**Kick-off: shielded 24-port Cat6 patch panel, 19 inch, 1U**

Our installers need a panel that joins a building's fixed screened cables to the patch cords of a switch. They wire it once, at the back. After that, users only plug and unplug cords at the front. We plan 30,000 panels a year.

**Fits and mates**
- 1U of a 19-inch rack to IEC 60297: front 482.6 x 43.65 mm, M6 fixings on 465.1 x 31.75 mm centres, 450 mm clear between the posts.
- 24 outlets for shielded RJ45 plugs to IEC 60603-7, latch up, contact pitch 1.02 mm. The plug's body reaches up to 6.0 mm ahead of its latch shoulders, and its latch-wide nose up to 8.3 mm.
- Solid wires of 0.40 to 0.65 mm copper, 0.9 to 1.6 mm over the insulation, joined unstripped with the standard LSA punch-down tool.
- Screened cables 5.5 to 8 mm across.

**Targets**
- At most 110 mm deep behind the front face, cables and earth lead apart.
- At most 1.8 kg.
- Category 6 to 250 MHz on every port, with pairs on 1-2, 3-6, 4-5 and 7-8.
- At least 1 N on every plug contact, and 1.5 A per contact in air of 25 °C.
- At most 0.1 ohm from any outlet's screen to the panel's earth point, with a lead from there to the rack.

**Loads**
- Punch-down blow: 150 N on any port.
- Plugging: 30 N on any port.
- Hanging cables: 50 N in all at the rear.

**Use**
- Dry indoor cabinets, from -40 to 70 °C.
- Terminations are guarded in service, but can be opened for rewiring with no loose fixings to drop into the rack.
- Each cable is held, so that a tug doesn't reach its wires.

Processes and suppliers are open.

# The design

**Fitting 24 ports and 192 wires into one unit**

The rack fixes the front, so the first question is how the ports share it. Two rows of twelve would leave plenty of width. A shielded jack about 15 high on its own board fits twice under the top edge, but the lower row's wire terminals then lie under the upper board, where no punch-down tool reaches them. I therefore take one row. At a pitch of 16.3, 24 ports need 391 mm, which goes between the posts. I split them into three banks of eight, 138 apart. The face then has three windows of 130.8 x 14 with webs of 7.2 between them, and each bank gets its own board. One board for everything would be over 400 long, hard to keep flat over a solder wave, and a fault would scrap 24 ports.

Each port also needs eight wire joints. At a wire pitch of 3.6 the terminal block is 30.4 long. Laid across the panel it is wider than the port pitch, so the blocks would stand in two staggered rows. That is shallower, but half the ports would have longer tracks, and I would have two crosstalk balances to tune. I set each block fore and aft behind its jack. The blocks are 5.6 wide, which leaves lanes of 10.7 between them for the cables. The blocks end 49.5 behind the face, and the cable shelf brings the whole to 94.5.

**Getting the plug to latch**

The jack's opening is 12.05 x 7. Two lips catch the latch, and they end 5.3 behind the housing's face. The stop wall stands at 11.5, so the plug's body has 6.2 for the 6.0 it needs. The nose needs 8.3, and a closed wall would hold such a plug 2.1 short of latching. The keyway therefore runs on through the wall, above the springs' comb, and gives the nose 12.2.

Plugging pushes with 30 N. Two pegs of 2.3 take it into the board: 30 / (2 x 4.15 mm²) = 3.6 MPa, even without help from the shield's soldered pins.

**Springs that also fight crosstalk**

The contacts are 0.48 wide, because the plug's grooves set their width, and 0.5 thick, in spring-temper phosphor bronze with gold. Taken as a 10 mm cantilever, the arm has 3 x 110,000 x 0.005 / 10³ = 1.65 N/mm at its tip. The plug presses it down 0.8 to 1.2. With the nose's give included I estimate 1.1 to 2 N.

Pair 3-6 straddles pair 4-5 and couples into its neighbours. Pairs 1-2, 4-5 and 7-8 therefore cross in the springs' noses, one nose round the other, so that the legs undo part of what the arms add. That makes three contact shapes: short, long and straight. The boards' copper, which isn't drawn here, has to cancel the rest with coupled areas.

The springs can't be loaded into a one-piece housing, as the comb that preloads them is in the way. They are pressed into a separate insert, which slides in from behind and snaps into two windows in the housing's side walls. Housing and insert are glass-filled PBT, which stands the solder heat and creeps little under the springs' steady push at 70 °C.

**A gas-tight joint for thin wire**

A blade square to the wire needs a slot narrower than 0.4, which is less than its own 0.5 thickness and hard to punch. It also needs a pocket of 3.5, which leaves a wall of 0.1 at the 3.6 pitch. At 45 degrees to the wire a slot of 0.7 leaves a clear way of (0.7 - 0.5) x 0.707 = 0.14, and the pockets stand 0.6 apart. The block is polycarbonate, for toughness under the tool.

**Carrying the blow and the cables**

The frame is galvanised steel: 1.5 for the front plate, 1.2 for tray and cover. Using 2 mm throughout would add about 0.65 kg and take the panel past 1.8 kg.

A tray welded only to the plate's lower flange would peel under the cables. I give it side walls with wings welded behind the ears. The wings are 448 across, so they pass between the posts with 1 mm a side. The cables' 50 N act 85.5 behind the face: 50 x 85.5 / 31.75 = 135 N between the upper and lower rack screws, shared by two ears.

The boards stand on twelve standoffs and twelve embossed ribs. Every terminal block has one or the other beside it, so the tool's blow goes into the tray. Behind the boards the tray steps up to a shelf 12.5 above the panel's lower edge. On a flat floor the 10 mm clamp screws would stick out below the panel; here they end 2.9 above its lower edge. The shelf also brings the cables level with the terminals.

Twelve spring clamps press the folded-back screens of two cables each on the bare shelf. Behind them, 24 T-shaped fingers take the cable ties.

The cover slides on from behind over the tray's walls, and its front edge tucks 4 mm under the top flange. Two captive screws hold it. Its rear openings are 13 high and open at the foot, so it passes over 8 mm cables already tied down.

**Making 30,000 a year**

All sheet pieces, contacts, blades, shields and clamps come from progressive dies. That asks for one bend radius of 1.2 in the case, flanges lanced from the ears, and holes clear of the bends. Paint is powder, masked wherever the earth path crosses a joint, and the zinc beneath guards those places. Housing, insert and block are injection moulded, with 0.5 degrees of draft on the deep cores of housing and block. The teeth between the springs are only 0.7 high, so that filled PBT reaches their tips. The boards are wave soldered; the contacts' tails stand in three rows 1.6 apart to avoid bridges.

I buy the standoffs, clinch nuts, screws, captive screws, toothed washer and ring terminals.

**Order of assembly**

1. Press standoffs and nuts into the tray, pin it to the front plate, weld, mask and coat.
2. Nest each short contact in its long one, press the three pairs and then the two straight contacts into the insert, snap it into the housing, and fold the shield round it. Nesting needs its own station, because crossed springs can't go in one after the other.
3. Press eight blades into each block, set eight jacks and eight blocks on a board, and solder.
4. Bring each module in over the shelf, lower it, and push it 1.9 forward into its window. The riser leaves 2.7 behind the board for this. Screw it down.
5. Fit the clamps, the earth screw and its lead, then the cover.

**Check against the brief**

- Rack fit: met; 482.6 x 43.65, slots on 465.1 x 31.75, 448 between the posts.
- 24 ports, latch up, contacts 1.02 apart: met, as drawn. Body and nose room: met; 6.2 and 12.2 for 6.0 and 8.3.
- Depth: met, 94.5 of 110. Mass: met, 1.42 of 1.8 kg.
- Wires: the 0.14 way is under the thinnest copper. Insulation of 0.9 to 1.6 lies between the ribs' gap of 0.8 and the slots' 1.7. The LSA tool's fit and joint life to be tested.
- Cables of 5.5 to 8: they pass the cover; clamp force, estimated at 6 to 23 N, to be tested.
- Contact force of 1 N: to be tested. The low estimate leaves little spare.
- 1.5 A: to be tested. The springs' 0.24 mm² carry 6.3 A/mm², which is high. About 20 mm of path has some 11 milliohms and gives off 25 mW. A strip 0.6 thick would be 1.7 times as stiff and stressed a fifth more.
- Category 6: to be tested. I estimate that 0.1 mm on one of the board's coupling areas moves near-end loss by about 1 dB, so first boards will need trimming on an analyser.
- 0.1 ohm to earth: to be tested; it rests on the boards' copper and on masked joints. The lead to the rack is drawn, with an M6 terminal.
- 150 N blow: to be tested. I expect the tray to give about 0.8 mm at a middle port.
- 30 N plugging: pegs met at 3.6 MPa, as filled PBT bears some 50 in shear and about half that at 70 °C; the whole jack to be tested.
- 50 N of cables: to be tested; I expect 1 to 1.5 mm of sag.
- From -40 to 70 °C: to be tested, above all the creep of comb and springs.
- Guarding: met, by the cover. Held cables: to be tested; each has a finger for its tie, which the installer adds.
- No loose fixings: missed. The cover's two screws are captive, but the four rack screws come out first, and they are loose. Before release they must become captive M6 screws, which stay in the ears when undone. Their retainer has still to be worked out. It must let the thread draw clear of the cage nut and keep the slots' sideways play. The slots' centres lie (43.65 - 31.75) / 2 = 5.95 from the panel's edges, so it can be at most 11.9 across, or it stands out past the front's height of 43.65. The model lacks these screws and their retainers.

I accept three trade-offs. The seams and windows have no gaskets, so the case is only a partial screen. Nothing seals against dust or water. To rewire a port, the panel is unscrewed and drawn forward on the cables' slack.

design.py (build123d, millimetres) builds the pieces and their assembly, and ends with product, the parts list, where each made piece names the folder of its shop programs. Its other words: bodies: what moves as one, the first standing still; joins: how the copies of a body hold; joints: a tree, each at 0 in the pose drawn; after: joints that move first; cables: drawn only; order: each copy with the way it comes from, and how far; show: about six seconds of the product at work; stands: false if it is held, hung or bolted down; mounted: what a wall, door or bench holds; comes_out: pulls right out; yearly: how many are made in a year; spec: the ratings, loads, sizes and flows of such a product; tools: tool points with their payload.

FILE: design.py
"""Shielded 24-port Cat6 patch panel, 19 inch, 1U."""
from math import cos, pi, radians, sin, tan

from build123d import *


# Front plate; its ears mate with a 19-inch rack, 1U, to IEC 60297
PANEL_W, PANEL_H, PANEL_T, PANEL_CORNER = 482.6, 43.65, 1.5, 3
RACK_X, RACK_Z, SLOT_L, SLOT_W = 465.1, 31.75, 12.5, 7.5
FLANGE_W, FLANGE_D, FLANGE_CORNER = 438, 14, 2.5
BEND_R = 1.2  # inside radius of all bends of the case
BANKS, PORTS, BANK_PITCH, PORT_PITCH = 3, 8, 138, 16.3
WINDOW_W, WINDOW_H, WINDOW_Z, WINDOW_R = 130.8, 14, 15.3, 0.5
BANK_X = [(i - (BANKS - 1) / 2) * BANK_PITCH for i in range(BANKS)]
PORT_X = [(i - (PORTS - 1) / 2) * PORT_PITCH for i in range(PORTS)]

# Tray
SHEET_T, RELIEF = 1.2, 1.5  # sheet of tray and cover
TRAY_W, SHELF_Z, LEDGE_Y, LEDGE_CORNER = 431, 12.5, 94.5, 3
TRAY_Y, RISER_Y = 3, 53  # front edge of the floor and middle of the riser
WALL_Y = (4, 49)  # side walls that hang the tray on the face and carry the cover
WING_W, WING_Z, WING_CORNER = 448, 6, 1.5  # their wings are welded behind the ears, between the rack's posts
WELD_D, WELD_H, WELD_PITCH = 3.2, 0.8, 12  # three projections on each wing, sized to ISO 8167; they collapse in welding
JIG_D, JIG_HOLES = 3, [(s * 200, 8.5) for s in (-1, 1)]  # pins set tray and flange to each other for welding
JIG_SLIDE = WELD_H + 0.2  # each way, in the tray's slots: it closes on the plate as the projections collapse
FINGER_L, FINGER_STEM, FINGER_HEAD, FINGER_HEAD_L = 9, 7, 12, 3.5  # a T finger for each cable's tie
M3, M3_CLEAR, M4, M6 = 3, 3.4, 4, 6
NUT, NUT_SHANK_L = {M3: (4.2, 6.3, 1.5), M4: (5.4, 7.9, 2)}, 0.9  # shank, body and height of the clinch nuts in the shelf
EARTH_AT = (-BANK_PITCH / 2, 66)  # earth screw under the shelf
STANDOFF_D, STANDOFF_H = 4.2, 4
STANDOFFS = [(s * 2 * PORT_PITCH, y) for s in (-1, 1) for y in (23, 45)]  # among the blocks
POSTS = [(b + x, y) for b in BANK_X for x, y in STANDOFFS]
RIB_L, RIB_W, RIB_H, RIB_Y = 22, 3, STANDOFF_H - SHEET_T, 33.5  # ribs under the boards take the punch-down tool's blow
RIBS = [(b + i * PORT_PITCH, RIB_Y) for b in BANK_X for i in (-3, -1, 1, 3)]

# Cover
COVER_W, COVER_Y, COVER_BACK, STEP_Y, STEP_Z = 435.5, 10, 77, 52, 11
PAINT, SHEET_GAP = 0.1, 0.6  # the gap leaves room for two coats and the scatter of bends and welds
COVER_Z = PANEL_H - PANEL_T - SHEET_GAP
STOP_NOTCH = (FLANGE_D + PAINT, PANEL_T + SHEET_GAP)  # the sides stop on the lower flange
REAR_W, FOOT_END, FOOT_CORNER = 430, 93, 2
OPENING_W, OPENING_H, OPENING_R = 131, 13, 3  # the rear wall passes over cables of 8 with their ties' heads, and stands on a foot beside each bank
COVER_SCREWS = [(s * 209.5, 87.5) for s in (-1, 1)]  # captive in the outer feet
FERRULE_D, FERRULE_H, FERRULE_SHANK, CAPTIVE_L, CAPTIVE_LIFT = 7.4, 6, 4.8, 10, 3.5
PAN_HEAD, M3_PITCH, SCREW_L = {M3: (5.6, 2.4), M4: (8, 3.1)}, 0.5, 5

# Screen clamp: its foot is screwed tight on the shelf, and each bow springs on a cable of 5.5 to 8 with 6 to 23 N, at 950 MPa at most
CLAMP_T, CLAMP_W, CLAMP_R, CLAMP_Y, CLAMP_SCREW_L = 0.4, 12, 1.6, 63, 10  # the screw stays in its nut while the cables are laid in
CLAMP_FOOT, CLAMP_H, CLAMP_BOW, CLAMP_KNEE, CLAMP_LIP = 4.6, 18, 4.2, (8.2, 5), 3.2
CLAMPS = [(b + x + PORT_PITCH / 2, CLAMP_Y) for b in BANK_X for x in PORT_X[::2]]
NUTS = [(at, M3) for at in CLAMPS + COVER_SCREWS] + [(EARTH_AT, M4)]

# Board for eight ports
BOARD_W, BOARD_Y, BOARD_T, BOARD_CORNER = 135, (2, 49.7), 1.6, 1
BOARD_Z = PANEL_T + STANDOFF_H
PIN_HOLE, PEG_HOLE, BOARD_HOLE = 1.4, 2.4, 3.2
TAIL_HOLE, BLADE_HOLE = 0.8, (1.85, 0.75)  # plated holes for the contacts and slots for the blades, close enough to draw the solder up
TAIL_L, TIP_L = 3, 0.6  # of all solder tails, below the board's top; contacts and blades taper to half their width to find their holes

# Jack, from the housing's face and the board's top; it takes an RJ45 plug to IEC 60603-7
JACK_W, JACK_H, JACK_D, DRAFT, CORE_R = 15.3, 14.6, 17.5, 0.5, 0.25
NOSE_Z, NOSE_L = 1.6, 1.6  # the nose in the window stands above the jack's foot
NOSE_STEP = ((-JACK_W, JACK_W), (-1, NOSE_L), (0, NOSE_Z))
MOUTH_W, MOUTH_H, MOUTH_Z, STOP_Y = 12.05, 7, 4.95, 11.5
MOUTH_MID = MOUTH_Z + MOUTH_H / 2
KEY_W, KEY_Z, LATCH_W = 6.4, 13.45, 4.1
LIP_Y, ROOF_Y = (2.5, STOP_Y - 6.2), 8.5  # lips that catch the plug's latch, whose shoulders lie 5.8 to 6 behind the front of its body
GROOVE_W, GROOVE_H = 12.9, 3.3  # room in both side walls for the shield's tabs
SLIT, TOOTH_H = 0.58, 0.7  # grooves for the springs; the teeth between them are low, so that glass-filled PBT fills them
SLIT_LEAD = (0.17, 0.4)  # the grooves open in a V, which catches the springs as the insert goes in or a plug comes out
SILL_Y, SILL_T = 3, 0.9  # the springs rise at the sill's toothed end
COMB_T, COMB_Z = 1.2, 7.6  # their tips press up into the comb's grooves
PASS_Z = COMB_Z + COMB_T  # over the comb the plug's nose passes through the stop, which its body meets
PEG_D, PEG_L, PEG_X, PEG_Y = 2.3, TAIL_L + 0.5, 6.2, 7  # the pegs enter the board before the tails
PIN_PITCH = 1.02
PIN_X = [(3.5 - i) * PIN_PITCH for i in range(8)]  # pin 1 stands on the right

# Contact insert
INSERT_W, INSERT_H, INSERT_Y, INSERT_END, INSERT_FLOOR = 9.6, 1.95, 2.4, 17, 0.8
LANES_Y, LANES_W = (5.3, 14), 7 * PIN_PITCH + SLIT  # the teeth between the contacts begin behind their crossings
PLAY, BITE = 0.1, 0.05  # a side: of moulded fits, and of the barbs that hold contacts and blades until they are soldered
RAIL_W, RAIL_Z, RAIL_H, BARB, BARB_Y = 11.2, 1.05, 0.9, 0.5, (13, 15.5)
CATCH_Y = (BARB_Y[0] - 3 * PLAY, BARB_Y[1] + 3 * PLAY)  # a window in each side wall takes the rail's barb; the leg behind it springs aside
CATCH_H, CATCH_R, CATCH_DRAFT = 9.5, 0.8, 3

# Spring contact, drawn free: the plug's blade presses it down 0.8 to 1.2 with 1.1 to 2 N (TIA-1096-A asks for 1), at 690 MPa at most
CONTACT_W, CONTACT_T, CONTACT_R, CONTACT_TIP = 0.48, 0.5, 1, 13
# Pairs 1-2, 4-5 and 7-8 cross in their noses, one round the other, so that their legs undo the crosstalk of their arms
ROW_Y, ROW_PITCH = 10.8, 1.6  # three rows of tails, whose pads stand over 0.6 apart for the solder wave
SHORT, LONG, STRAIGHT = (4, 23.5, ROW_Y - ROW_PITCH, -PIN_PITCH), (3, 22.5, ROW_Y + ROW_PITCH, PIN_PITCH), (3.5, 23, ROW_Y, 0)  # y of the nose, slope, y and x of the tail
CONTACTS = [(x, (SHORT, LONG, STRAIGHT)[i % 3]) for i, x in enumerate(PIN_X)]
JOG_Z, JOG_SWELL = (INSERT_FLOOR + 0.7, INSERT_FLOOR + 2.6), 0.15  # the nose steps across between these heights, and is wider there
LUG_W, LUG_Y = SLIT + 2 * BITE, (-2.4, -1.5)  # barbs on its lower leg, from the tail; a shoe reaches under the arm from behind and presses them home

# Jack shield
SHIELD_W, SHIELD_T, SHIELD_R, KEY_NOTCH = 15.8, 0.2, 0.2, 6
TAB_X, TAB_H, TAB_L, TAB_LEAN, TAB_RELIEF = 6.12, 2.8, 4.5, 4, 0.5
TAB_LIP = (0.15, 0.5)  # the tab's end turns away from the plug's shell
PIN_W, PINS = 1.2, [(-1, 4), (1, 10)]  # side and y of the sides' earth pins, staggered to clear the neighbour's
SHIELD_CORNER = SHIELD_T + SHIELD_R + TAB_RELIEF / 2  # reach of the reliefs at the top's corners
LID_W, FLAP_Z, FLAP_PIN_X = 15.2, 0.5, 6.5  # top and rear flap, which a third pin holds shut

# Eight-way block and its blades, for an LSA punch-down tool and wire of 22 to 26 AWG, 0.9 to 1.6 over the insulation
IDC_PITCH, IDC_Y, BLOCK_L, BLOCK_W, BLOCK_H, BLOCK_FLOOR, BLOCK_FOOT = 3.6, 34.3, 30.4, 5.6, 13, 1.2, 2.2
WIRE_SLOT, WIRE_Z, WIRE_MOUTH, FUNNEL_H = 1.7, 7.2, 2.7, 2
GRIP_GAP, GRIP_X = 0.8, 2.1  # sharp ribs in the slot bite into the insulation
BLADE_W, BLADE_H, BLADE_T, BLADE_TAIL, BLADE_BARB = 3, 10, 0.5, 1.5, 1.8  # the tail's 0.75 mm2 carry 1.5 A
BLADE_SLOT, BLADE_ROOT, BLADE_VEE = 0.7, 1.2, 2  # at 45 degrees the slot leaves a way of 0.14, which copper of 0.4 to 0.65 opens by twisting the tines
TINE_ROOM = 0.25  # grooves hold the tines' outer edges, and let each spread so far
BLADES = [((i - 3.5) * IDC_PITCH, 45 * (-1) ** (i // 2)) for i in range(8)]  # y and angle; neighbouring pairs stand crosswise

# Earth lead
RING, NECK = {M4: (8, 4.3), M6: (11.6, 6.4)}, {M4: 7, M6: 11}  # outside and hole, and stud to sleeve; M6 goes to the rack
RING_T, BARREL_D, BARREL_L, SLEEVE_D, SLEEVE_L = 0.75, 3.3, 4.8, 4.3, 10
WASHER_T, LEAD_END = 0.5, (150, 86)

# Middle lines of the bent pieces
FRONT_LINE = [(FLANGE_D, PANEL_T / 2), (PANEL_T / 2, PANEL_T / 2), (PANEL_T / 2, PANEL_H - PANEL_T / 2), (FLANGE_D, PANEL_H - PANEL_T / 2)]
FLOOR_MID, SHELF_MID, TOP_MID = PANEL_T + SHEET_T / 2, SHELF_Z - SHEET_T / 2, COVER_Z - SHEET_T / 2
TRAY_LINE = [(TRAY_Y, FLOOR_MID), (RISER_Y, FLOOR_MID), (RISER_Y, SHELF_MID), (LEDGE_Y, SHELF_MID)]
REAR_MID, FOOT_MID = COVER_BACK + BEND_R + SHEET_T / 2, SHELF_Z + SHEET_T / 2
REAR_LINE = [(COVER_Y, TOP_MID), (REAR_MID, TOP_MID), (REAR_MID, FOOT_MID), (FOOT_END, FOOT_MID)]
WALL_MID, WALL_Z = (TRAY_W - SHEET_T) / 2, COVER_Z - SHEET_T
WING_LINE = [(WALL_MID, WALL_Y[1]), (WALL_MID, PANEL_T + SHEET_T / 2), (WING_W / 2, PANEL_T + SHEET_T / 2)]
WELD_X = (TRAY_W / 2 + BEND_R + WING_W / 2) / 2  # middle of the wing's flat
WELD_Z = [(WING_Z + WALL_Z) / 2 + i * WELD_PITCH for i in (-1, 0, 1)]
SHIELD_MID = JACK_H + SHIELD_T / 2
FACE_LINE = [(-SHIELD_T / 2, NOSE_Z), (-SHIELD_T / 2, SHIELD_MID), (JACK_D + SHIELD_T / 2, SHIELD_MID), (JACK_D + SHIELD_T / 2, FLAP_Z)]
CROWN = (TAB_X - TAB_L * sin(radians(TAB_LEAN)), TAB_L * cos(radians(TAB_LEAN)))
TAB_LINE = [(TAB_X + 1, -SHIELD_T / 2), (TAB_X, -SHIELD_T / 2), CROWN, (CROWN[0] + TAB_LIP[0], CROWN[1] + TAB_LIP[1])]


def channel_line(width, t, web, edge):
    x = (width - t) / 2
    return [(-x, edge), (-x, web), (x, web), (x, edge)]


WALL_LINE = channel_line(TRAY_W, SHEET_T, FLOOR_MID, WALL_Z)
COVER_LINE = channel_line(COVER_W, SHEET_T, TOP_MID, 0)
SHIELD_LINE = channel_line(SHIELD_W, SHIELD_T, -SHIELD_T / 2, JACK_D)


def clamp_line():
    x, z = CLAMP_KNEE
    half = [(CLAMP_FOOT, CLAMP_T / 2), (CLAMP_FOOT, CLAMP_H), (CLAMP_FOOT + CLAMP_BOW, CLAMP_H), (x, z), (x + CLAMP_LIP, z - CLAMP_LIP)]
    return [(-x, z) for x, z in reversed(half)] + half


def contact_line(kind):
    nose, slope, tail_y, _ = kind
    leg, r = INSERT_FLOOR + CONTACT_T / 2, CONTACT_R + CONTACT_T / 2
    knee = leg + r + 1.1 * CONTACT_T + r * tan(radians(45 - slope / 2))
    return [(tail_y, -TAIL_L), (tail_y, leg), (nose, leg), (nose, knee), (CONTACT_TIP, knee + (CONTACT_TIP - nose) * tan(radians(slope)))]


def tip_edge(tail_x, side):
    """x and z where one edge of a contact's pointed tail begins, and where it reaches the full width."""
    return [(tail_x + side * CONTACT_W / 4, -TAIL_L), (tail_x + side * CONTACT_W / 2, TIP_L - TAIL_L)]


def jog_edge(tail_x, side):
    """x and z where one edge of a contact leaves the tail's lane, and where it reaches the arm's."""
    swell = JOG_SWELL * side * tail_x / PIN_PITCH
    return [(tail_x + side * CONTACT_W / 2, JOG_Z[0] + swell), (side * CONTACT_W / 2, JOG_Z[1] + swell)]


def bent(line, t, radius):
    """Section of a sheet along a middle line, with one inside radius."""
    with BuildSketch() as section:
        with BuildLine():
            FilletPolyline(*line, radius=radius + t / 2)
        trace(line_width=t)
    return section.sketch


def block(x, y, z, mode=Mode.SUBTRACT):
    """A box between two values on each axis."""
    with Locations((sum(x) / 2, sum(y) / 2, sum(z) / 2)):
        Box(abs(x[1] - x[0]), abs(y[1] - y[0]), abs(z[1] - z[0]), mode=mode)


def across(y):
    """Sketch plane at y with the axes x and z; its normal points to the front."""
    return Plane.XZ.offset(-y)


def finger_gaps():
    """Outlines of the gaps beside the T fingers, open to the rear."""
    root, neck = LEDGE_Y - FINGER_L, LEDGE_Y - FINGER_HEAD_L
    wide, narrow = (PORT_PITCH - FINGER_STEM) / 2, (PORT_PITCH - FINGER_HEAD) / 2
    for bank in BANK_X:
        for i in range(PORTS + 1):
            x = bank + (i - PORTS / 2) * PORT_PITCH
            left = [(x - narrow, LEDGE_Y), (x - narrow, neck), (x - wide, neck), (x - wide, root)] if i > 0 else [(x, LEDGE_Y), (x, root)]
            right = [(x + wide, root), (x + wide, neck), (x + narrow, neck), (x + narrow, LEDGE_Y)] if i < PORTS else [(x, root), (x, LEDGE_Y)]
            yield left + right


def make_front_plate():
    with BuildPart() as plate:
        with BuildSketch(Plane.YZ):
            add(bent(FRONT_LINE, PANEL_T, BEND_R))
        extrude(amount=FLANGE_W / 2, both=True)
        fillet(plate.edges().filter_by(Axis.Z).group_by(Axis.Y)[-1], FLANGE_CORNER)
        with BuildSketch(Plane.XZ):  # face and ears
            with Locations((0, PANEL_H / 2)):
                RectangleRounded(PANEL_W, PANEL_H, PANEL_CORNER)
                with GridLocations(RACK_X, RACK_Z, 2, 2):
                    SlotOverall(SLOT_L, SLOT_W, mode=Mode.SUBTRACT)
                with GridLocations(0, PANEL_H, 1, 2):
                    Rectangle(FLANGE_W, 2 * (BEND_R + PANEL_T), mode=Mode.SUBTRACT)
        extrude(amount=-PANEL_T)
        with BuildSketch(Plane.XZ):
            with Locations(*[(x, WINDOW_Z) for x in BANK_X]):
                RectangleRounded(WINDOW_W, WINDOW_H, WINDOW_R)
        extrude(amount=-PANEL_T, mode=Mode.SUBTRACT)
        with Locations(*JIG_HOLES):
            Hole(JIG_D / 2, PANEL_T)
    return plate.part


def make_tray(welded=True):
    floor_x = TRAY_W / 2 - SHEET_T - BEND_R
    with BuildPart() as tray:
        with BuildSketch(Plane.YZ):
            add(bent(TRAY_LINE, SHEET_T, BEND_R))
        extrude(amount=TRAY_W / 2, both=True)
        fillet(tray.edges().filter_by(Axis.Z).group_by(Axis.Y)[-1], LEDGE_CORNER)
        for s in (-1, 1):
            block((s * floor_x, s * TRAY_W), (0, WALL_Y[1] + RELIEF), (0, SHELF_Z))
        with BuildSketch(across(WALL_Y[1])):
            add(bent(WALL_LINE, SHEET_T, BEND_R))
        extrude(amount=WALL_Y[1] - WALL_Y[0])
        with BuildSketch(Plane.XY.offset(WING_Z)):
            add(bent(WING_LINE, SHEET_T, BEND_R))
            mirror(about=Plane.YZ)
        extrude(amount=WALL_Z - WING_Z)
        fillet(tray.edges().filter_by(Axis.X).group_by(Axis.Z)[-1].group_by(Axis.Y)[-1], LEDGE_CORNER)
        tips = tray.edges().filter_by(Axis.Y).group_by(Axis.X)
        fillet(tips[0] + tips[-1], WING_CORNER)
        for z, mode in ((PANEL_T + SHEET_T, Mode.ADD), (PANEL_T, Mode.SUBTRACT)):  # embossed ribs
            with BuildSketch(Plane.XY.offset(z)):
                with Locations(*RIBS):
                    SlotOverall(RIB_L + 2 * RIB_H, RIB_W + 2 * RIB_H, rotation=90)
            extrude(amount=RIB_H, taper=45, mode=mode)
        if not welded:
            for y, mode in ((PANEL_T, Mode.ADD), (PANEL_T + SHEET_T, Mode.SUBTRACT)):  # embossed weld projections
                with BuildSketch(across(y)):
                    with Locations(*[(s * WELD_X, z) for s in (-1, 1) for z in WELD_Z]):
                        Circle(WELD_D / 2)
                extrude(amount=WELD_H, taper=45, mode=mode)
        with BuildSketch():
            for gap in finger_gaps():
                Polygon(*gap, align=None)
            for at, d in NUTS:
                with Locations(at):
                    Circle(NUT[d][0] / 2)
            with Locations(*POSTS):
                Circle(STANDOFF_D / 2)
            with Locations(*JIG_HOLES):
                SlotCenterToCenter(2 * JIG_SLIDE, JIG_D, rotation=90)
        extrude(amount=SHELF_Z, mode=Mode.SUBTRACT)
    return tray.part


def make_cover():
    with BuildPart() as cover:
        with BuildSketch(Plane.YZ):  # top, rear wall and feet
            add(bent(REAR_LINE, SHEET_T, BEND_R))
        extrude(amount=REAR_W / 2, both=True)
        with BuildSketch(across(COVER_BACK)):
            with Locations(*[(x, SHELF_Z) for x in BANK_X]):
                RectangleRounded(OPENING_W, 2 * OPENING_H, OPENING_R)
        extrude(amount=COVER_BACK - FOOT_END, mode=Mode.SUBTRACT)
        fillet(cover.edges().filter_by(Axis.Z).group_by(Axis.Y)[-1], FOOT_CORNER)
        with Locations(*COVER_SCREWS):
            Hole(FERRULE_SHANK / 2)
        with BuildSketch(across(COVER_BACK)):  # stepped sides
            add(bent(COVER_LINE, SHEET_T, BEND_R))
        extrude(amount=COVER_BACK - COVER_Y)
        block((-COVER_W, COVER_W), (STEP_Y, COVER_BACK), (0, STEP_Z))
        fillet(cover.edges().filter_by(Axis.X).group_by(Axis.Z)[0].group_by(Axis.Y)[-1], SHEET_T)
        block((-COVER_W, COVER_W), (0, STOP_NOTCH[0]), (0, STOP_NOTCH[1]))
    return cover.part


def make_screen_clamp():
    with BuildPart() as clamp:
        with BuildSketch(Plane.XZ):
            add(bent(clamp_line(), CLAMP_T, CLAMP_R))
        extrude(amount=CLAMP_W / 2, both=True)
        Hole(M3_CLEAR / 2)
    return clamp.part


def port_holes():
    """x, y and diameter of one port's round holes in the board: contacts, earth pins and pegs."""
    return ([(x + tail_x, SHIELD_T + tail_y, TAIL_HOLE) for x, (_, _, tail_y, tail_x) in CONTACTS],
            [(s * (SHIELD_W - SHIELD_T) / 2, SHIELD_T + y, PIN_HOLE) for s, y in PINS] + [(FLAP_PIN_X, JACK_D + 1.5 * SHIELD_T, PIN_HOLE)],
            [(s * PEG_X, SHIELD_T + PEG_Y, PEG_HOLE) for s in (-1, 1)])


def make_board():
    with BuildPart() as board:
        with BuildSketch():
            with Locations((0, sum(BOARD_Y) / 2)):
                RectangleRounded(BOARD_W, BOARD_Y[1] - BOARD_Y[0], BOARD_CORNER)
            for holes in port_holes():
                with Locations(*[(port + x, y) for port in PORT_X for x, y, _ in holes]):
                    Circle(holes[0][2] / 2, mode=Mode.SUBTRACT)
            with Locations(*[Location((port, IDC_Y + y), angle) for port in PORT_X for y, angle in BLADES]):
                SlotOverall(*BLADE_HOLE, mode=Mode.SUBTRACT)
            with Locations(*STANDOFFS):
                Circle(BOARD_HOLE / 2, mode=Mode.SUBTRACT)
        extrude(amount=BOARD_T)
    return board.part

def core(y_from, y_to, *sections):
    """Drafted cores along y; each section is (width, bottom, top) at y_from."""
    with BuildPart() as cores:
        for width, z0, z1 in sections:
            with BuildSketch(across(y_from)):
                with Locations((0, (z0 + z1) / 2)):
                    RectangleRounded(width, z1 - z0, CORE_R)
            extrude(amount=abs(y_to - y_from), dir=(0, y_to - y_from, 0), taper=DRAFT)
    return cores.part

def plug_room():
    """The jack's cavity and tab grooves, and the keyway, which runs on through the stop."""
    with BuildPart() as room:
        add(core(0, STOP_Y, (MOUTH_W, MOUTH_Z, MOUTH_Z + MOUTH_H), (GROOVE_W, MOUTH_MID - GROOVE_H / 2, MOUTH_MID + GROOVE_H / 2)))
        add(core(0, STOP_Y + COMB_T, (KEY_W + 2 * PLAY, PASS_Z, KEY_Z + PLAY)))
    return room.part


def grooves(root, way):
    """Section of the springs' eight grooves, which open along way * y."""
    half = [(SLIT / 2, 0), (SLIT / 2, TOOTH_H - SLIT_LEAD[1]), (SLIT / 2 + SLIT_LEAD[0], TOOTH_H), (SLIT / 2 + SLIT_LEAD[0], TOOTH_H + PLAY)]
    with BuildSketch() as section:
        with Locations(*[Location((x, root), 90 - 90 * way) for x in PIN_X]):
            Polygon(*half, *[(-x, y) for x, y in reversed(half)], align=None)
    return section.sketch


def insert_room():
    """The channel for insert and springs, its rails, the grooves of sill and comb, and the hollow behind the comb."""
    play = PLAY + (JACK_D - INSERT_Y) * tan(radians(DRAFT))
    with BuildPart() as room:
        for end, top in ((INSERT_Y, MOUTH_Z - SILL_T + play - PLAY), (SILL_Y + TOOTH_H, MOUTH_Z + 2 * play), (STOP_Y, COMB_Z - TOOTH_H)):
            add(core(JACK_D, end, (INSERT_W + 2 * play, -1, top)))
        add(core(JACK_D, INSERT_Y, (RAIL_W + 2 * play, RAIL_Z - play, RAIL_Z + RAIL_H + play)))
        add(core(JACK_D, STOP_Y + COMB_T, (MOUTH_W, MOUTH_Z + PLAY, KEY_Z + PLAY)))
        with BuildSketch(Plane.XY.offset(INSERT_H)):
            add(grooves(SILL_Y, 1))
        extrude(amount=MOUTH_Z + play - INSERT_H)
        with BuildSketch(across(STOP_Y)):
            add(grooves(COMB_Z, -1))
        extrude(amount=-COMB_T)
    return room.part


def catch_windows():
    """The windows in both side walls, open at the foot and hidden by the shield."""
    with BuildPart() as windows:
        with BuildSketch():
            with Locations((0, sum(CATCH_Y) / 2)):
                Rectangle(JACK_W + 2, CATCH_Y[1] - CATCH_Y[0])
        extrude(amount=CATCH_H, taper=CATCH_DRAFT)
        fillet(windows.edges().group_by(Axis.Z)[-1].sort_by(SortBy.LENGTH)[-2:], CATCH_R)
    return windows.part


def make_jack_housing():
    with BuildPart() as housing:
        with BuildSketch(Plane.XZ):
            Trapezoid(JACK_W, JACK_H, 90 - DRAFT, align=(Align.CENTER, Align.MIN))
        extrude(amount=-JACK_D)
        fillet(housing.edges().group_by(Axis.Z)[-1] + housing.edges().group_by(Axis.Z)[1].group_by(Axis.Y)[0], 1.5 * SHIELD_R)
        add([plug_room(), insert_room(), catch_windows()], mode=Mode.SUBTRACT)
        for width, y in ((KEY_W, (0, LIP_Y[0])), (LATCH_W, LIP_Y), (KEY_W, (LIP_Y[1], ROOF_Y))):
            block((-width / 2, width / 2), y, (KEY_Z - 1, JACK_H))
        block(*NOSE_STEP)
        with BuildSketch():
            with Locations((-PEG_X, PEG_Y), (PEG_X, PEG_Y)):
                Circle(PEG_D / 2)
        extrude(amount=-PEG_L, taper=DRAFT)
        chamfer(housing.edges().group_by(Axis.Z)[0], 0.4)
    return housing.part


def make_contact_insert():
    with BuildPart() as insert:
        block((-INSERT_W / 2, INSERT_W / 2), (INSERT_Y, INSERT_END), (0, INSERT_H), Mode.ADD)
        with BuildSketch(Plane.XY.offset(RAIL_Z)):  # rails with lead-ins and barbs
            x = RAIL_W / 2
            Polygon((0, INSERT_Y), (INSERT_W / 2, INSERT_Y), (x, INSERT_Y + 1), (x, BARB_Y[0]), (x + BARB, BARB_Y[1]), (x, BARB_Y[1]), (x, INSERT_END), (0, INSERT_END), align=None)
            mirror(about=Plane.YZ)
        extrude(amount=RAIL_H)
        for end, floor in zip(LANES_Y, (INSERT_FLOOR, INSERT_FLOOR + TOOTH_H)):
            block((-LANES_W / 2, LANES_W / 2), (INSERT_Y, end), (floor, INSERT_H))
        for x, (_, _, tail_y, tail_x) in CONTACTS:  # a groove for each leg, which slopes down to its tail's hole
            end = tail_y + CONTACT_T / 2
            with BuildSketch(Plane.YZ.offset(x + tail_x)):
                Polygon((INSERT_Y, INSERT_FLOOR), (end - CONTACT_T - CONTACT_R, INSERT_FLOOR), (end - SLIT, 0), (end, 0), (end, INSERT_H), (INSERT_Y, INSERT_H), align=None)
            extrude(amount=SLIT / 2, both=True, mode=Mode.SUBTRACT)
    return insert.part


def make_contact(kind):
    _, _, tail_y, tail_x = kind
    right, left = [[*tip_edge(tail_x, s), *jog_edge(tail_x, s), (s * CONTACT_W / 2, JACK_H)] for s in (1, -1)]
    with BuildPart() as contact:
        with BuildSketch(Plane.YZ):
            add(bent(contact_line(kind), CONTACT_T, CONTACT_R))
        extrude(amount=2 * PIN_PITCH, both=True)
        with BuildSketch(Plane.XZ):
            Polygon(*right, *reversed(left), align=None)
        extrude(amount=-JACK_D, mode=Mode.INTERSECT)
        block((tail_x - LUG_W / 2, tail_x + LUG_W / 2), [tail_y + y for y in LUG_Y], (INSERT_FLOOR, INSERT_FLOOR + CONTACT_T), Mode.ADD)
    return contact.part


def make_short_contact():
    return make_contact(SHORT)


def make_long_contact():
    return make_contact(LONG)


def make_straight_contact():
    return make_contact(STRAIGHT)


def make_jack_shield(flap_shut=True):
    corner, mid, top = SHIELD_CORNER, MOUTH_MID, JACK_H + SHIELD_T
    flap_end = JACK_D + SHIELD_T / 2 + SHIELD_MID - FLAP_Z - (2 - pi / 2) * (SHIELD_R + SHIELD_T / 2)
    flap_pin = (FLAP_PIN_X - PIN_W / 2, FLAP_PIN_X + PIN_W / 2)
    with BuildPart() as shield:
        with BuildSketch(Plane.YZ):  # face, top and rear flap
            add(bent(FACE_LINE if flap_shut else FACE_LINE[:2] + [(flap_end, SHIELD_MID)], SHIELD_T, SHIELD_R))
        extrude(amount=LID_W / 2, both=True)
        if flap_shut:
            block(flap_pin, (JACK_D, JACK_D + SHIELD_T), (-TAIL_L, FLAP_Z), Mode.ADD)
        else:
            block(flap_pin, (flap_end, flap_end + FLAP_Z + TAIL_L), (JACK_H, top), Mode.ADD)
        for s in (-1, 1):
            block((s * (SHIELD_W / 2 - corner), s * SHIELD_W), (-1, corner - SHIELD_T), (0, top))
        with BuildSketch(Plane.XY.offset(NOSE_Z)):  # the sides fold from the face, so that their soldered pins hold it
            add(bent(SHIELD_LINE, SHIELD_T, SHIELD_R))
        extrude(amount=top - corner - NOSE_Z)
        for s, y in PINS:
            side = (s * (SHIELD_W / 2 - SHIELD_T), s * SHIELD_W / 2)
            block(side, (NOSE_L, JACK_D), (0, JACK_H), Mode.ADD)
            block(side, (y - PIN_W / 2, y + PIN_W / 2), (-TAIL_L, 0), Mode.ADD)
        block((-MOUTH_W / 2, MOUTH_W / 2), (-1, 0), (MOUTH_Z, MOUTH_Z + MOUTH_H))
        block((-KEY_W / 2, KEY_W / 2), (-1, KEY_NOTCH), (mid, top))
        block((-TAB_X - TAB_RELIEF, TAB_X + TAB_RELIEF), (-1, 0), (mid - TAB_H / 2 - TAB_RELIEF, mid + TAB_H / 2 + TAB_RELIEF))
        with BuildSketch(Plane.XY.offset(mid)):  # tabs that press on the plug's shell
            add(bent(TAB_LINE, SHIELD_T, SHIELD_R))
            mirror(about=Plane.YZ)
        extrude(amount=TAB_H / 2, both=True)
    return shield.part


def make_idc_block():
    flare = (BLOCK_H - BLOCK_FLOOR) * tan(radians(DRAFT))
    with BuildPart() as body:
        with BuildSketch():
            RectangleRounded(BLOCK_W, BLOCK_L, 0.6)
        extrude(amount=BLOCK_FOOT)
        extrude(body.faces().sort_by(Axis.Z)[-1], amount=BLOCK_H - BLOCK_FOOT, taper=DRAFT)
        for length, width, turn, bottom in ((2 * BLOCK_W, WIRE_SLOT, 0, WIRE_Z), (WIRE_SLOT, WIRE_SLOT, 0, BLOCK_FLOOR),  # wire slots, pockets and grooves
                                            (BLADE_W + 2 * TINE_ROOM, BLADE_T + 2 * flare, 1, BLOCK_FLOOR)):
            with BuildSketch(Plane.XY.offset(BLOCK_H)):
                with Locations(*[Location((0, y), turn * angle) for y, angle in BLADES]):
                    Rectangle(length, width)
            extrude(amount=BLOCK_H - bottom, dir=(0, 0, -1), taper=DRAFT, mode=Mode.SUBTRACT)
        with BuildSketch(Plane.XY.offset(WIRE_Z)):  # ribs
            with Locations(*[(0, y) for y, _ in BLADES]), GridLocations(2 * GRIP_X, WIRE_SLOT, 2, 2):
                RegularPolygon((WIRE_SLOT - GRIP_GAP) / 2, 4)
        extrude(amount=BLOCK_H - WIRE_Z, taper=DRAFT)
        with BuildSketch(Plane.YZ):  # funnels
            with Locations(*[(y, BLOCK_H) for y, _ in BLADES]):
                Polygon((-WIRE_MOUTH / 2, 0), (-GRIP_GAP / 2, -FUNNEL_H), (GRIP_GAP / 2, -FUNNEL_H), (WIRE_MOUTH / 2, 0), align=None)
        extrude(amount=BLOCK_W, both=True, mode=Mode.SUBTRACT)
        with BuildSketch():
            with Locations(*[Location((0, y), angle) for y, angle in BLADES]):
                Rectangle(BLADE_BARB - 2 * BITE, BLADE_T)
        extrude(amount=BLOCK_H, mode=Mode.SUBTRACT)
    return body.part


def blade_outline():
    """Half of a blade, from the tail's tip to the slot's root; its shoulders lie on y = 0."""
    tip, tail, barb = -BLOCK_FLOOR - TAIL_L, BLADE_TAIL / 2, -BLOCK_FLOOR / 3
    return [(tail / 2, tip), (tail, tip + TIP_L), (tail, -BLOCK_FLOOR), (BLADE_BARB / 2, barb), (tail, barb), (tail, 0), (BLADE_W / 2, 0), (BLADE_W / 2, BLADE_H),
            (BLADE_VEE / 2, BLADE_H), (BLADE_SLOT / 2, BLADE_H - BLADE_VEE), (BLADE_SLOT / 2, BLADE_ROOT)]


def make_idc_blade():
    with BuildPart() as blade:
        with BuildSketch():
            Polygon(*blade_outline(), *[(-x, y) for x, y in reversed(blade_outline())], align=None)
        extrude(amount=BLADE_T / 2, both=True)
    return blade.part


def make_pan_screw(d, length=SCREW_L):
    head_d, head_h = PAN_HEAD[d]
    with BuildPart() as screw:
        Cylinder(head_d / 2, head_h, align=(Align.CENTER, Align.CENTER, Align.MIN))
        fillet(screw.edges().sort_by(Axis.Z)[-1], head_h / 2)
        Cylinder(d / 2, length, align=(Align.CENTER, Align.CENTER, Align.MAX))
        with BuildSketch(Plane.XY.offset(head_h)):
            Rectangle(d, d / 5)
            Rectangle(d / 5, d)
        extrude(amount=-head_h / 2, mode=Mode.SUBTRACT)
    return screw.part


def make_ring(outside, bore, height):
    with BuildPart() as ring:
        with BuildSketch():
            Circle(outside / 2)
            Circle(bore / 2, mode=Mode.SUBTRACT)
        extrude(amount=height)
    return ring.part


def make_clinch_nut(d):
    shank, body, height = NUT[d]
    with BuildPart() as nut:
        Cylinder(body / 2, height, align=(Align.CENTER, Align.CENTER, Align.MIN))
        Cylinder(shank / 2, NUT_SHANK_L, align=(Align.CENTER, Align.CENTER, Align.MAX))
        Hole(d / 2)
    return nut.part


def make_ferrule():
    with BuildPart() as ferrule:
        Cylinder(FERRULE_D / 2, FERRULE_H, align=(Align.CENTER, Align.CENTER, Align.MIN))
        chamfer(ferrule.edges().sort_by(Axis.Z)[-1], 0.4)
        Cylinder(FERRULE_SHANK / 2, NUT_SHANK_L, align=(Align.CENTER, Align.CENTER, Align.MAX))
        Hole(M3_CLEAR / 2)
    return ferrule.part


def make_ring_terminal(d):
    with BuildPart() as terminal:
        with BuildSketch():
            Circle(RING[d][0] / 2)
            Rectangle(NECK[d] - 0.2, 0.85 * BARREL_D, align=(Align.MIN, Align.CENTER))
            Circle(RING[d][1] / 2, mode=Mode.SUBTRACT)
        extrude(amount=RING_T)
        with BuildSketch(Plane.YZ.offset(NECK[d] - 0.8)):
            with Locations((0, BARREL_D / 2)):
                Circle(BARREL_D / 2)
                Circle(BARREL_D / 2 - RING_T, mode=Mode.SUBTRACT)
        extrude(amount=BARREL_L)
    return terminal.part


def make_terminal_sleeve(d):
    with BuildPart() as sleeve:
        with BuildSketch(Plane.YZ.offset(NECK[d])):
            with Locations((0, BARREL_D / 2)):
                Circle(SLEEVE_D / 2)
                Circle(BARREL_D / 2 + 0.03, mode=Mode.SUBTRACT)
        extrude(amount=SLEEVE_L)
    return sleeve.part


BOARD_TOP = BOARD_Z + BOARD_T
JACKS = [Pos(b + x, SHIELD_T, BOARD_TOP) for b in BANK_X for x in PORT_X]
BLOCKS = [Pos(b + x, IDC_Y, BOARD_TOP) for b in BANK_X for x in PORT_X]
UNDER_SHELF = Pos(0, 0, SHELF_Z - SHEET_T) * Rot(180, 0, 0)
LEAD_ENDS = {M4: Pos(*EARTH_AT, -WASHER_T) * UNDER_SHELF * Rot(0, 0, -90), M6: Pos(*LEAD_END, (SLEEVE_D - BARREL_D) / 2) * Rot(0, 0, 180)}

if __name__ == "__main__":
    board, housing, insert, shield = make_board(), make_jack_housing(), make_contact_insert(), make_jack_shield()
    short, long, straight = make_short_contact(), make_long_contact(), make_straight_contact()
    idc_block, blade = make_idc_block(), make_idc_blade()
    clamp, screw, standoff = make_screen_clamp(), make_pan_screw(M3), make_ring(STANDOFF_D, M3, STANDOFF_H)
    nut, clamp_screw = make_clinch_nut(M3), make_pan_screw(M3, CLAMP_SCREW_L)
    ferrule, captive_screw = make_ferrule(), make_pan_screw(M3, CAPTIVE_L)
    assembly = Compound(children=[
        Location() * make_front_plate(),  # Front plate-1
        Location() * make_tray(),  # Tray-1
        Location() * make_cover(),  # Cover-1
        *[Pos(x, 0, BOARD_Z) * board for x in BANK_X],  # Board
        *[jack * housing for jack in JACKS],  # Jack housing
        *[jack * insert for jack in JACKS],  # Contact insert
        *[jack * Pos(x, 0, 0) * short for jack in JACKS for x, kind in CONTACTS if kind == SHORT],  # Short contact
        *[jack * Pos(x, 0, 0) * long for jack in JACKS for x, kind in CONTACTS if kind == LONG],  # Long contact
        *[jack * Pos(x, 0, 0) * straight for jack in JACKS for x, kind in CONTACTS if kind == STRAIGHT],  # Straight contact
        *[jack * shield for jack in JACKS],  # Jack shield
        *[place * idc_block for place in BLOCKS],  # IDC block
        *[place * Pos(0, y, BLOCK_FLOOR) * Rot(0, 0, a) * Rot(90, 0, 0) * blade for place in BLOCKS for y, a in BLADES],  # IDC blade
        *[Pos(x, y, PANEL_T) * standoff for x, y in POSTS],  # Standoff
        *[Pos(x, y, BOARD_TOP) * screw for x, y in POSTS],  # Board screw
        *[Pos(x, y, 0) * UNDER_SHELF * nut for x, y in CLAMPS + COVER_SCREWS],  # Clinch nut
        Pos(*EARTH_AT, SHELF_Z) * make_clinch_nut(M4),  # Earth nut-1
        *[Pos(x, y, SHELF_Z) * clamp for x, y in CLAMPS],  # Screen clamp
        *[Pos(x, y, SHELF_Z + CLAMP_T) * clamp_screw for x, y in CLAMPS],  # Clamp screw
        *[Pos(x, y, SHELF_Z + SHEET_T) * ferrule for x, y in COVER_SCREWS],  # Cover screw ferrule
        *[Pos(x, y, SHELF_Z + SHEET_T + FERRULE_H) * captive_screw for x, y in COVER_SCREWS],  # Cover screw
        Pos(*EARTH_AT, 0) * UNDER_SHELF * make_ring(*RING[M4], WASHER_T),  # Toothed washer-1
        LEAD_ENDS[M4] * make_ring_terminal(M4),  # Ring terminal-1
        LEAD_ENDS[M4] * make_terminal_sleeve(M4),  # Terminal sleeve-1
        LEAD_ENDS[M6] * make_ring_terminal(M6),  # Rack terminal-1
        LEAD_ENDS[M6] * make_terminal_sleeve(M6),  # Rack terminal sleeve-1
        LEAD_ENDS[M4] * Pos(0, 0, RING_T) * make_pan_screw(M4),  # Earth screw-1
    ])


def copies(name, count, group=1):
    """Names of the group-th set of count copies."""
    return [f"{name}-{(group - 1) * count + i + 1}" for i in range(count)]


def contacts(n):
    return copies("Short contact", 3, n) + copies("Long contact", 3, n) + copies("Straight contact", 2, n)


def port_joins(n):
    """The insert snaps into the housing, the shield is folded shut round it, contacts and blades are pressed in on barbs, and all tails are wave soldered."""
    board = f"Board-{(n - 1) // PORTS + 1}"
    return [[f"Contact insert-{n}", f"Jack housing-{n}", "snap"], [f"Jack shield-{n}", board, "solder"],
            *[[c, other, how] for c in contacts(n) for other, how in ((f"Contact insert-{n}", "press"), (board, "solder"))],
            *[[b, other, how] for b in copies("IDC blade", 8, n) for other, how in ((f"IDC block-{n}", "press"), (board, "solder"))]]


def put(names, way, travel):
    return {"put": names if isinstance(names, list) else [names], "from": way, "travel": travel}


UP, DOWN, FRONT, REAR = [0, 0, 1], [0, 0, -1], [0, -1, 0], [0, 1, 0]


def port_steps(n):
    """At the nesting station each short contact slides into its long one from behind, both still on their carriers; the pair is then cut free and pressed in as one."""
    load = [{"put": [f"Contact insert-{n}"]}]
    for short, long in zip(copies("Short contact", 3, n), copies("Long contact", 3, n)):
        load += [{"group": f"{short} nested", "steps": [{"put": [long]}, put(short, REAR, 12)]}, put(f"@{short} nested", UP, 12)]
    insert = {"group": f"insert {n}", "steps": [*load, put(copies("Straight contact", 2, n), UP, 8)]}
    jack = [{"put": [f"Jack housing-{n}"]}, insert, put(f"@insert {n}", REAR, 16), put(f"Jack shield-{n}", FRONT, 32)]
    strip = [{"put": [f"IDC block-{n}"]}, put(copies("IDC blade", 8, n), UP, 18)]
    return [{"group": f"jack {n}", "steps": jack}, put(f"@jack {n}", UP, 18), {"group": f"block {n}", "steps": strip}, put(f"@block {n}", UP, 18)]


def module_steps(k):
    """A module is soldered aside, lowered in front of the riser and pushed forward into its window."""
    ports = [step for n in range((k - 1) * PORTS + 1, k * PORTS + 1) for step in port_steps(n)]
    return [{"group": f"module {k}", "steps": [{"put": [f"Board-{k}"]}, *ports]},
            {"put": [f"@module {k}"], "path": [[0, 1.9, 0], [0, 0, 10], [0, 100, 0]]}, put(copies("Board screw", len(STANDOFFS), k), UP, 40)]


def in_barrel(d):
    return list((LEAD_ENDS[d] * Pos(NECK[d] + BARREL_L - 1, 0, BARREL_D / 2)).position)


def made(folder, material, finish, **more):
    return {"folder": folder, "material": material, "finish": finish, **more}


BLACK, WHITE = "#2b2b2b paint", "#e6e6e6 plastic"
CLINCHED = copies("Standoff", len(POSTS)) + copies("Clinch nut", len(NUTS) - 1)
CAPTIVE = "captive panel screw M3, self-clinching, ferrule 7.4 x 6, cross recess"
LOOSENED = dict.fromkeys(("left screw", "right screw"), 360 * CAPTIVE_LIFT / M3_PITCH)  # out of their nuts, the screws stay in the cover
SHEET = "galvanised steel DX51D"  # its zinc guards the earth contacts, where the paint is masked
product = {
    "name": "Shielded 24-port Cat6 RJ45 patch panel, 19 inch 1U",
    "yearly": 30000,

    "pieces": {
        "Front plate": made("front_plate", SHEET, BLACK),
        "Tray": made("tray", SHEET, BLACK, set=True),  # its weld projections collapse on the front plate
        "Cover": made("cover", SHEET, BLACK),
        "Board": made("board", "FR4", "green"),
        "Jack housing": made("jack_housing", "PBT-GF30 V0", WHITE),
        "Contact insert": made("contact_insert", "PBT-GF30 V0", WHITE),
        "Short contact": made("short_contact", "phosphor bronze", "gold", flexible=True),  # all three are spring-temper CuSn8
        "Long contact": made("long_contact", "phosphor bronze", "gold", flexible=True),
        "Straight contact": made("straight_contact", "phosphor bronze", "gold", flexible=True),
        "Jack shield": made("jack_shield", "brass C260", "#dcdcdc tin", flexible=True, set=True),  # only its tabs spring
        "IDC block": made("idc_block", "PC V0", WHITE),
        "IDC blade": made("idc_blade", "phosphor bronze", "tin"),
        "Screen clamp": made("screen_clamp", "stainless spring steel 301", "stainless steel", flexible=True),
        "Standoff": {"bought": "STANDOFF M3x4"},
        "Clinch nut": {"bought": "CLINCH M3"},
        "Earth nut": {"bought": "CLINCH M4"},
        "Board screw": {"bought": "ISO7045 M3x5"},
        "Clamp screw": {"bought": "ISO7045 M3x10"},
        "Cover screw ferrule": {"bought": CAPTIVE, "material": "steel", "finish": "nickel", "grams": 1.7},
        "Cover screw": {"bought": CAPTIVE, "material": "steel", "finish": "nickel", "grams": 0.9,
                        "threads": [{"male": True, "d": M3, "pitch": M3_PITCH, "from": [0, 0, -FERRULE_H], "to": [0, 0, -CAPTIVE_L]}]},
        "Earth screw": {"bought": "ISO7045 M4x5"},
        "Toothed washer": {"bought": "toothed lock washer M4, DIN 6797 A", "material": "spring steel", "finish": "zinc steel", "grams": 0.1},
        "Ring terminal": {"bought": "crimp ring terminal M4, red, 0.5-1.5 mm2", "material": "copper, tinned", "finish": "tin", "grams": 0.56},
        "Terminal sleeve": {"bought": "crimp ring terminal M4, red, 0.5-1.5 mm2", "material": "pvc", "finish": "red plastic", "grams": 0.08},
        "Rack terminal": {"bought": "crimp ring terminal M6, red, 0.5-1.5 mm2", "material": "copper, tinned", "finish": "tin", "grams": 0.86},
        "Rack terminal sleeve": {"bought": "crimp ring terminal M6, red, 0.5-1.5 mm2", "material": "pvc", "finish": "red plastic", "grams": 0.08},
    },
    "bodies": {"frame": ["Front plate-1"], "cover": ["Cover-1", *copies("Cover screw ferrule", 2)], "left screw": ["Cover screw-1"], "right screw": ["Cover screw-2"]},
    "joints": [{"name": "cover", "type": "slide", "on": "frame", "moves": "cover", "at": [0, COVER_BACK, COVER_Z], "axis": REAR, "range": [0, LEDGE_Y], "comes_out": True, "after": LOOSENED},
               *[{"name": side, "type": "screw", "on": "cover", "moves": side, "at": [*at, SHELF_Z], "axis": UP, "pitch": M3_PITCH, "range": [0, LOOSENED[side]], "comes_out": True}
                 for side, at in zip(LOOSENED, COVER_SCREWS)]],
    "show": [{"move": LOOSENED, "seconds": 1}, {"move": {"cover": LEDGE_Y}, "seconds": 2.5}, {"move": {"cover": 0}, "seconds": 1.5}, {"move": dict.fromkeys(LOOSENED, 0), "seconds": 1}],
    "joins": [["Tray-1", "Front plate-1", "weld"],  # three projection welds on each wing, between flat bar electrodes; then spot welds along the lower flange
              *[[s, "Tray-1", "press"] for s in CLINCHED + ["Earth nut-1"]],  # self-clinching: the sheet flows into an undercut, and the shanks are drawn plain
              *[[s, "Cover-1", "press"] for s in copies("Cover screw ferrule", 2)],
              *[join for n in range(1, len(JACKS) + 1) for join in port_joins(n)]],
    "cables": [{"d": 3, "finish": "#9ab520 plastic", "through": [  # green-yellow earth lead of 1.5 mm2, crimped into both terminals before they are fitted
        ["frame", in_barrel(M4), REAR], ["frame", [EARTH_AT[0], LEDGE_Y + 4, in_barrel(M4)[2]], REAR],
        ["frame", [EARTH_AT[0] + 50, LEDGE_Y + 30, BARREL_D / 2], [1, 0, 0]], ["frame", in_barrel(M6), [1, 0, 0]]]}],
    "order": [{"put": ["Tray-1"]}, put(CLINCHED, DOWN, 8), put("Earth nut-1", UP, 8), put("Front plate-1", FRONT, 20),  # then welded, masked and coated
              *[step for k in range(1, BANKS + 1) for step in module_steps(k)],
              put(copies("Screen clamp", len(CLAMPS)), UP, 35), put(copies("Clamp screw", len(CLAMPS)), UP, 35),
              put("Toothed washer-1", DOWN, 20), put(["Ring terminal-1", "Terminal sleeve-1"], DOWN, 20), put("Earth screw-1", DOWN, 20),
              put(["Rack terminal-1", "Rack terminal sleeve-1"], REAR, 20),  # it hangs on the lead until it is screwed to the rack
              put("Cover-1", REAR, LEDGE_Y), put(copies("Cover screw ferrule", 2) + copies("Cover screw", 2), UP, 40)],  # the ferrules are clinched in before, and the cover slides on with its screws raised
    "stands": False,
    "mounted": ["Front plate-1"],  # by four M6 screws and cage nuts, which belong to the rack
    "spec": {"mates": [["Front plate-1", "rack 19 1U"], ["Jack housing-1", "RJ45 jack"]],
             "swap": {"pull": [0, -1, 0], "grip": "Front plate-1", "tools": True},
             "size": [PANEL_W, LEDGE_Y, PANEL_H], "grams": 1420, "celsius": [-40, 70],
             "amps": {"Long contact-1": 1.5, "Short contact-1": 1.5, "Straight contact-1": 1.5, "IDC blade-1": 1.5},  # the rating of every contact and blade, in air of 25 C
             "loads": [{"on": "IDC block-1", "newtons": 150, "way": DOWN},  # the punch-down tool
                       {"on": "Jack housing-12", "newtons": 30, "way": REAR},  # a plug going in
                       {"on": "Tray-1", "newtons": 50, "way": DOWN, "at": [0, LEDGE_Y - FINGER_L, SHELF_Z]}]},  # the cables' weight
}
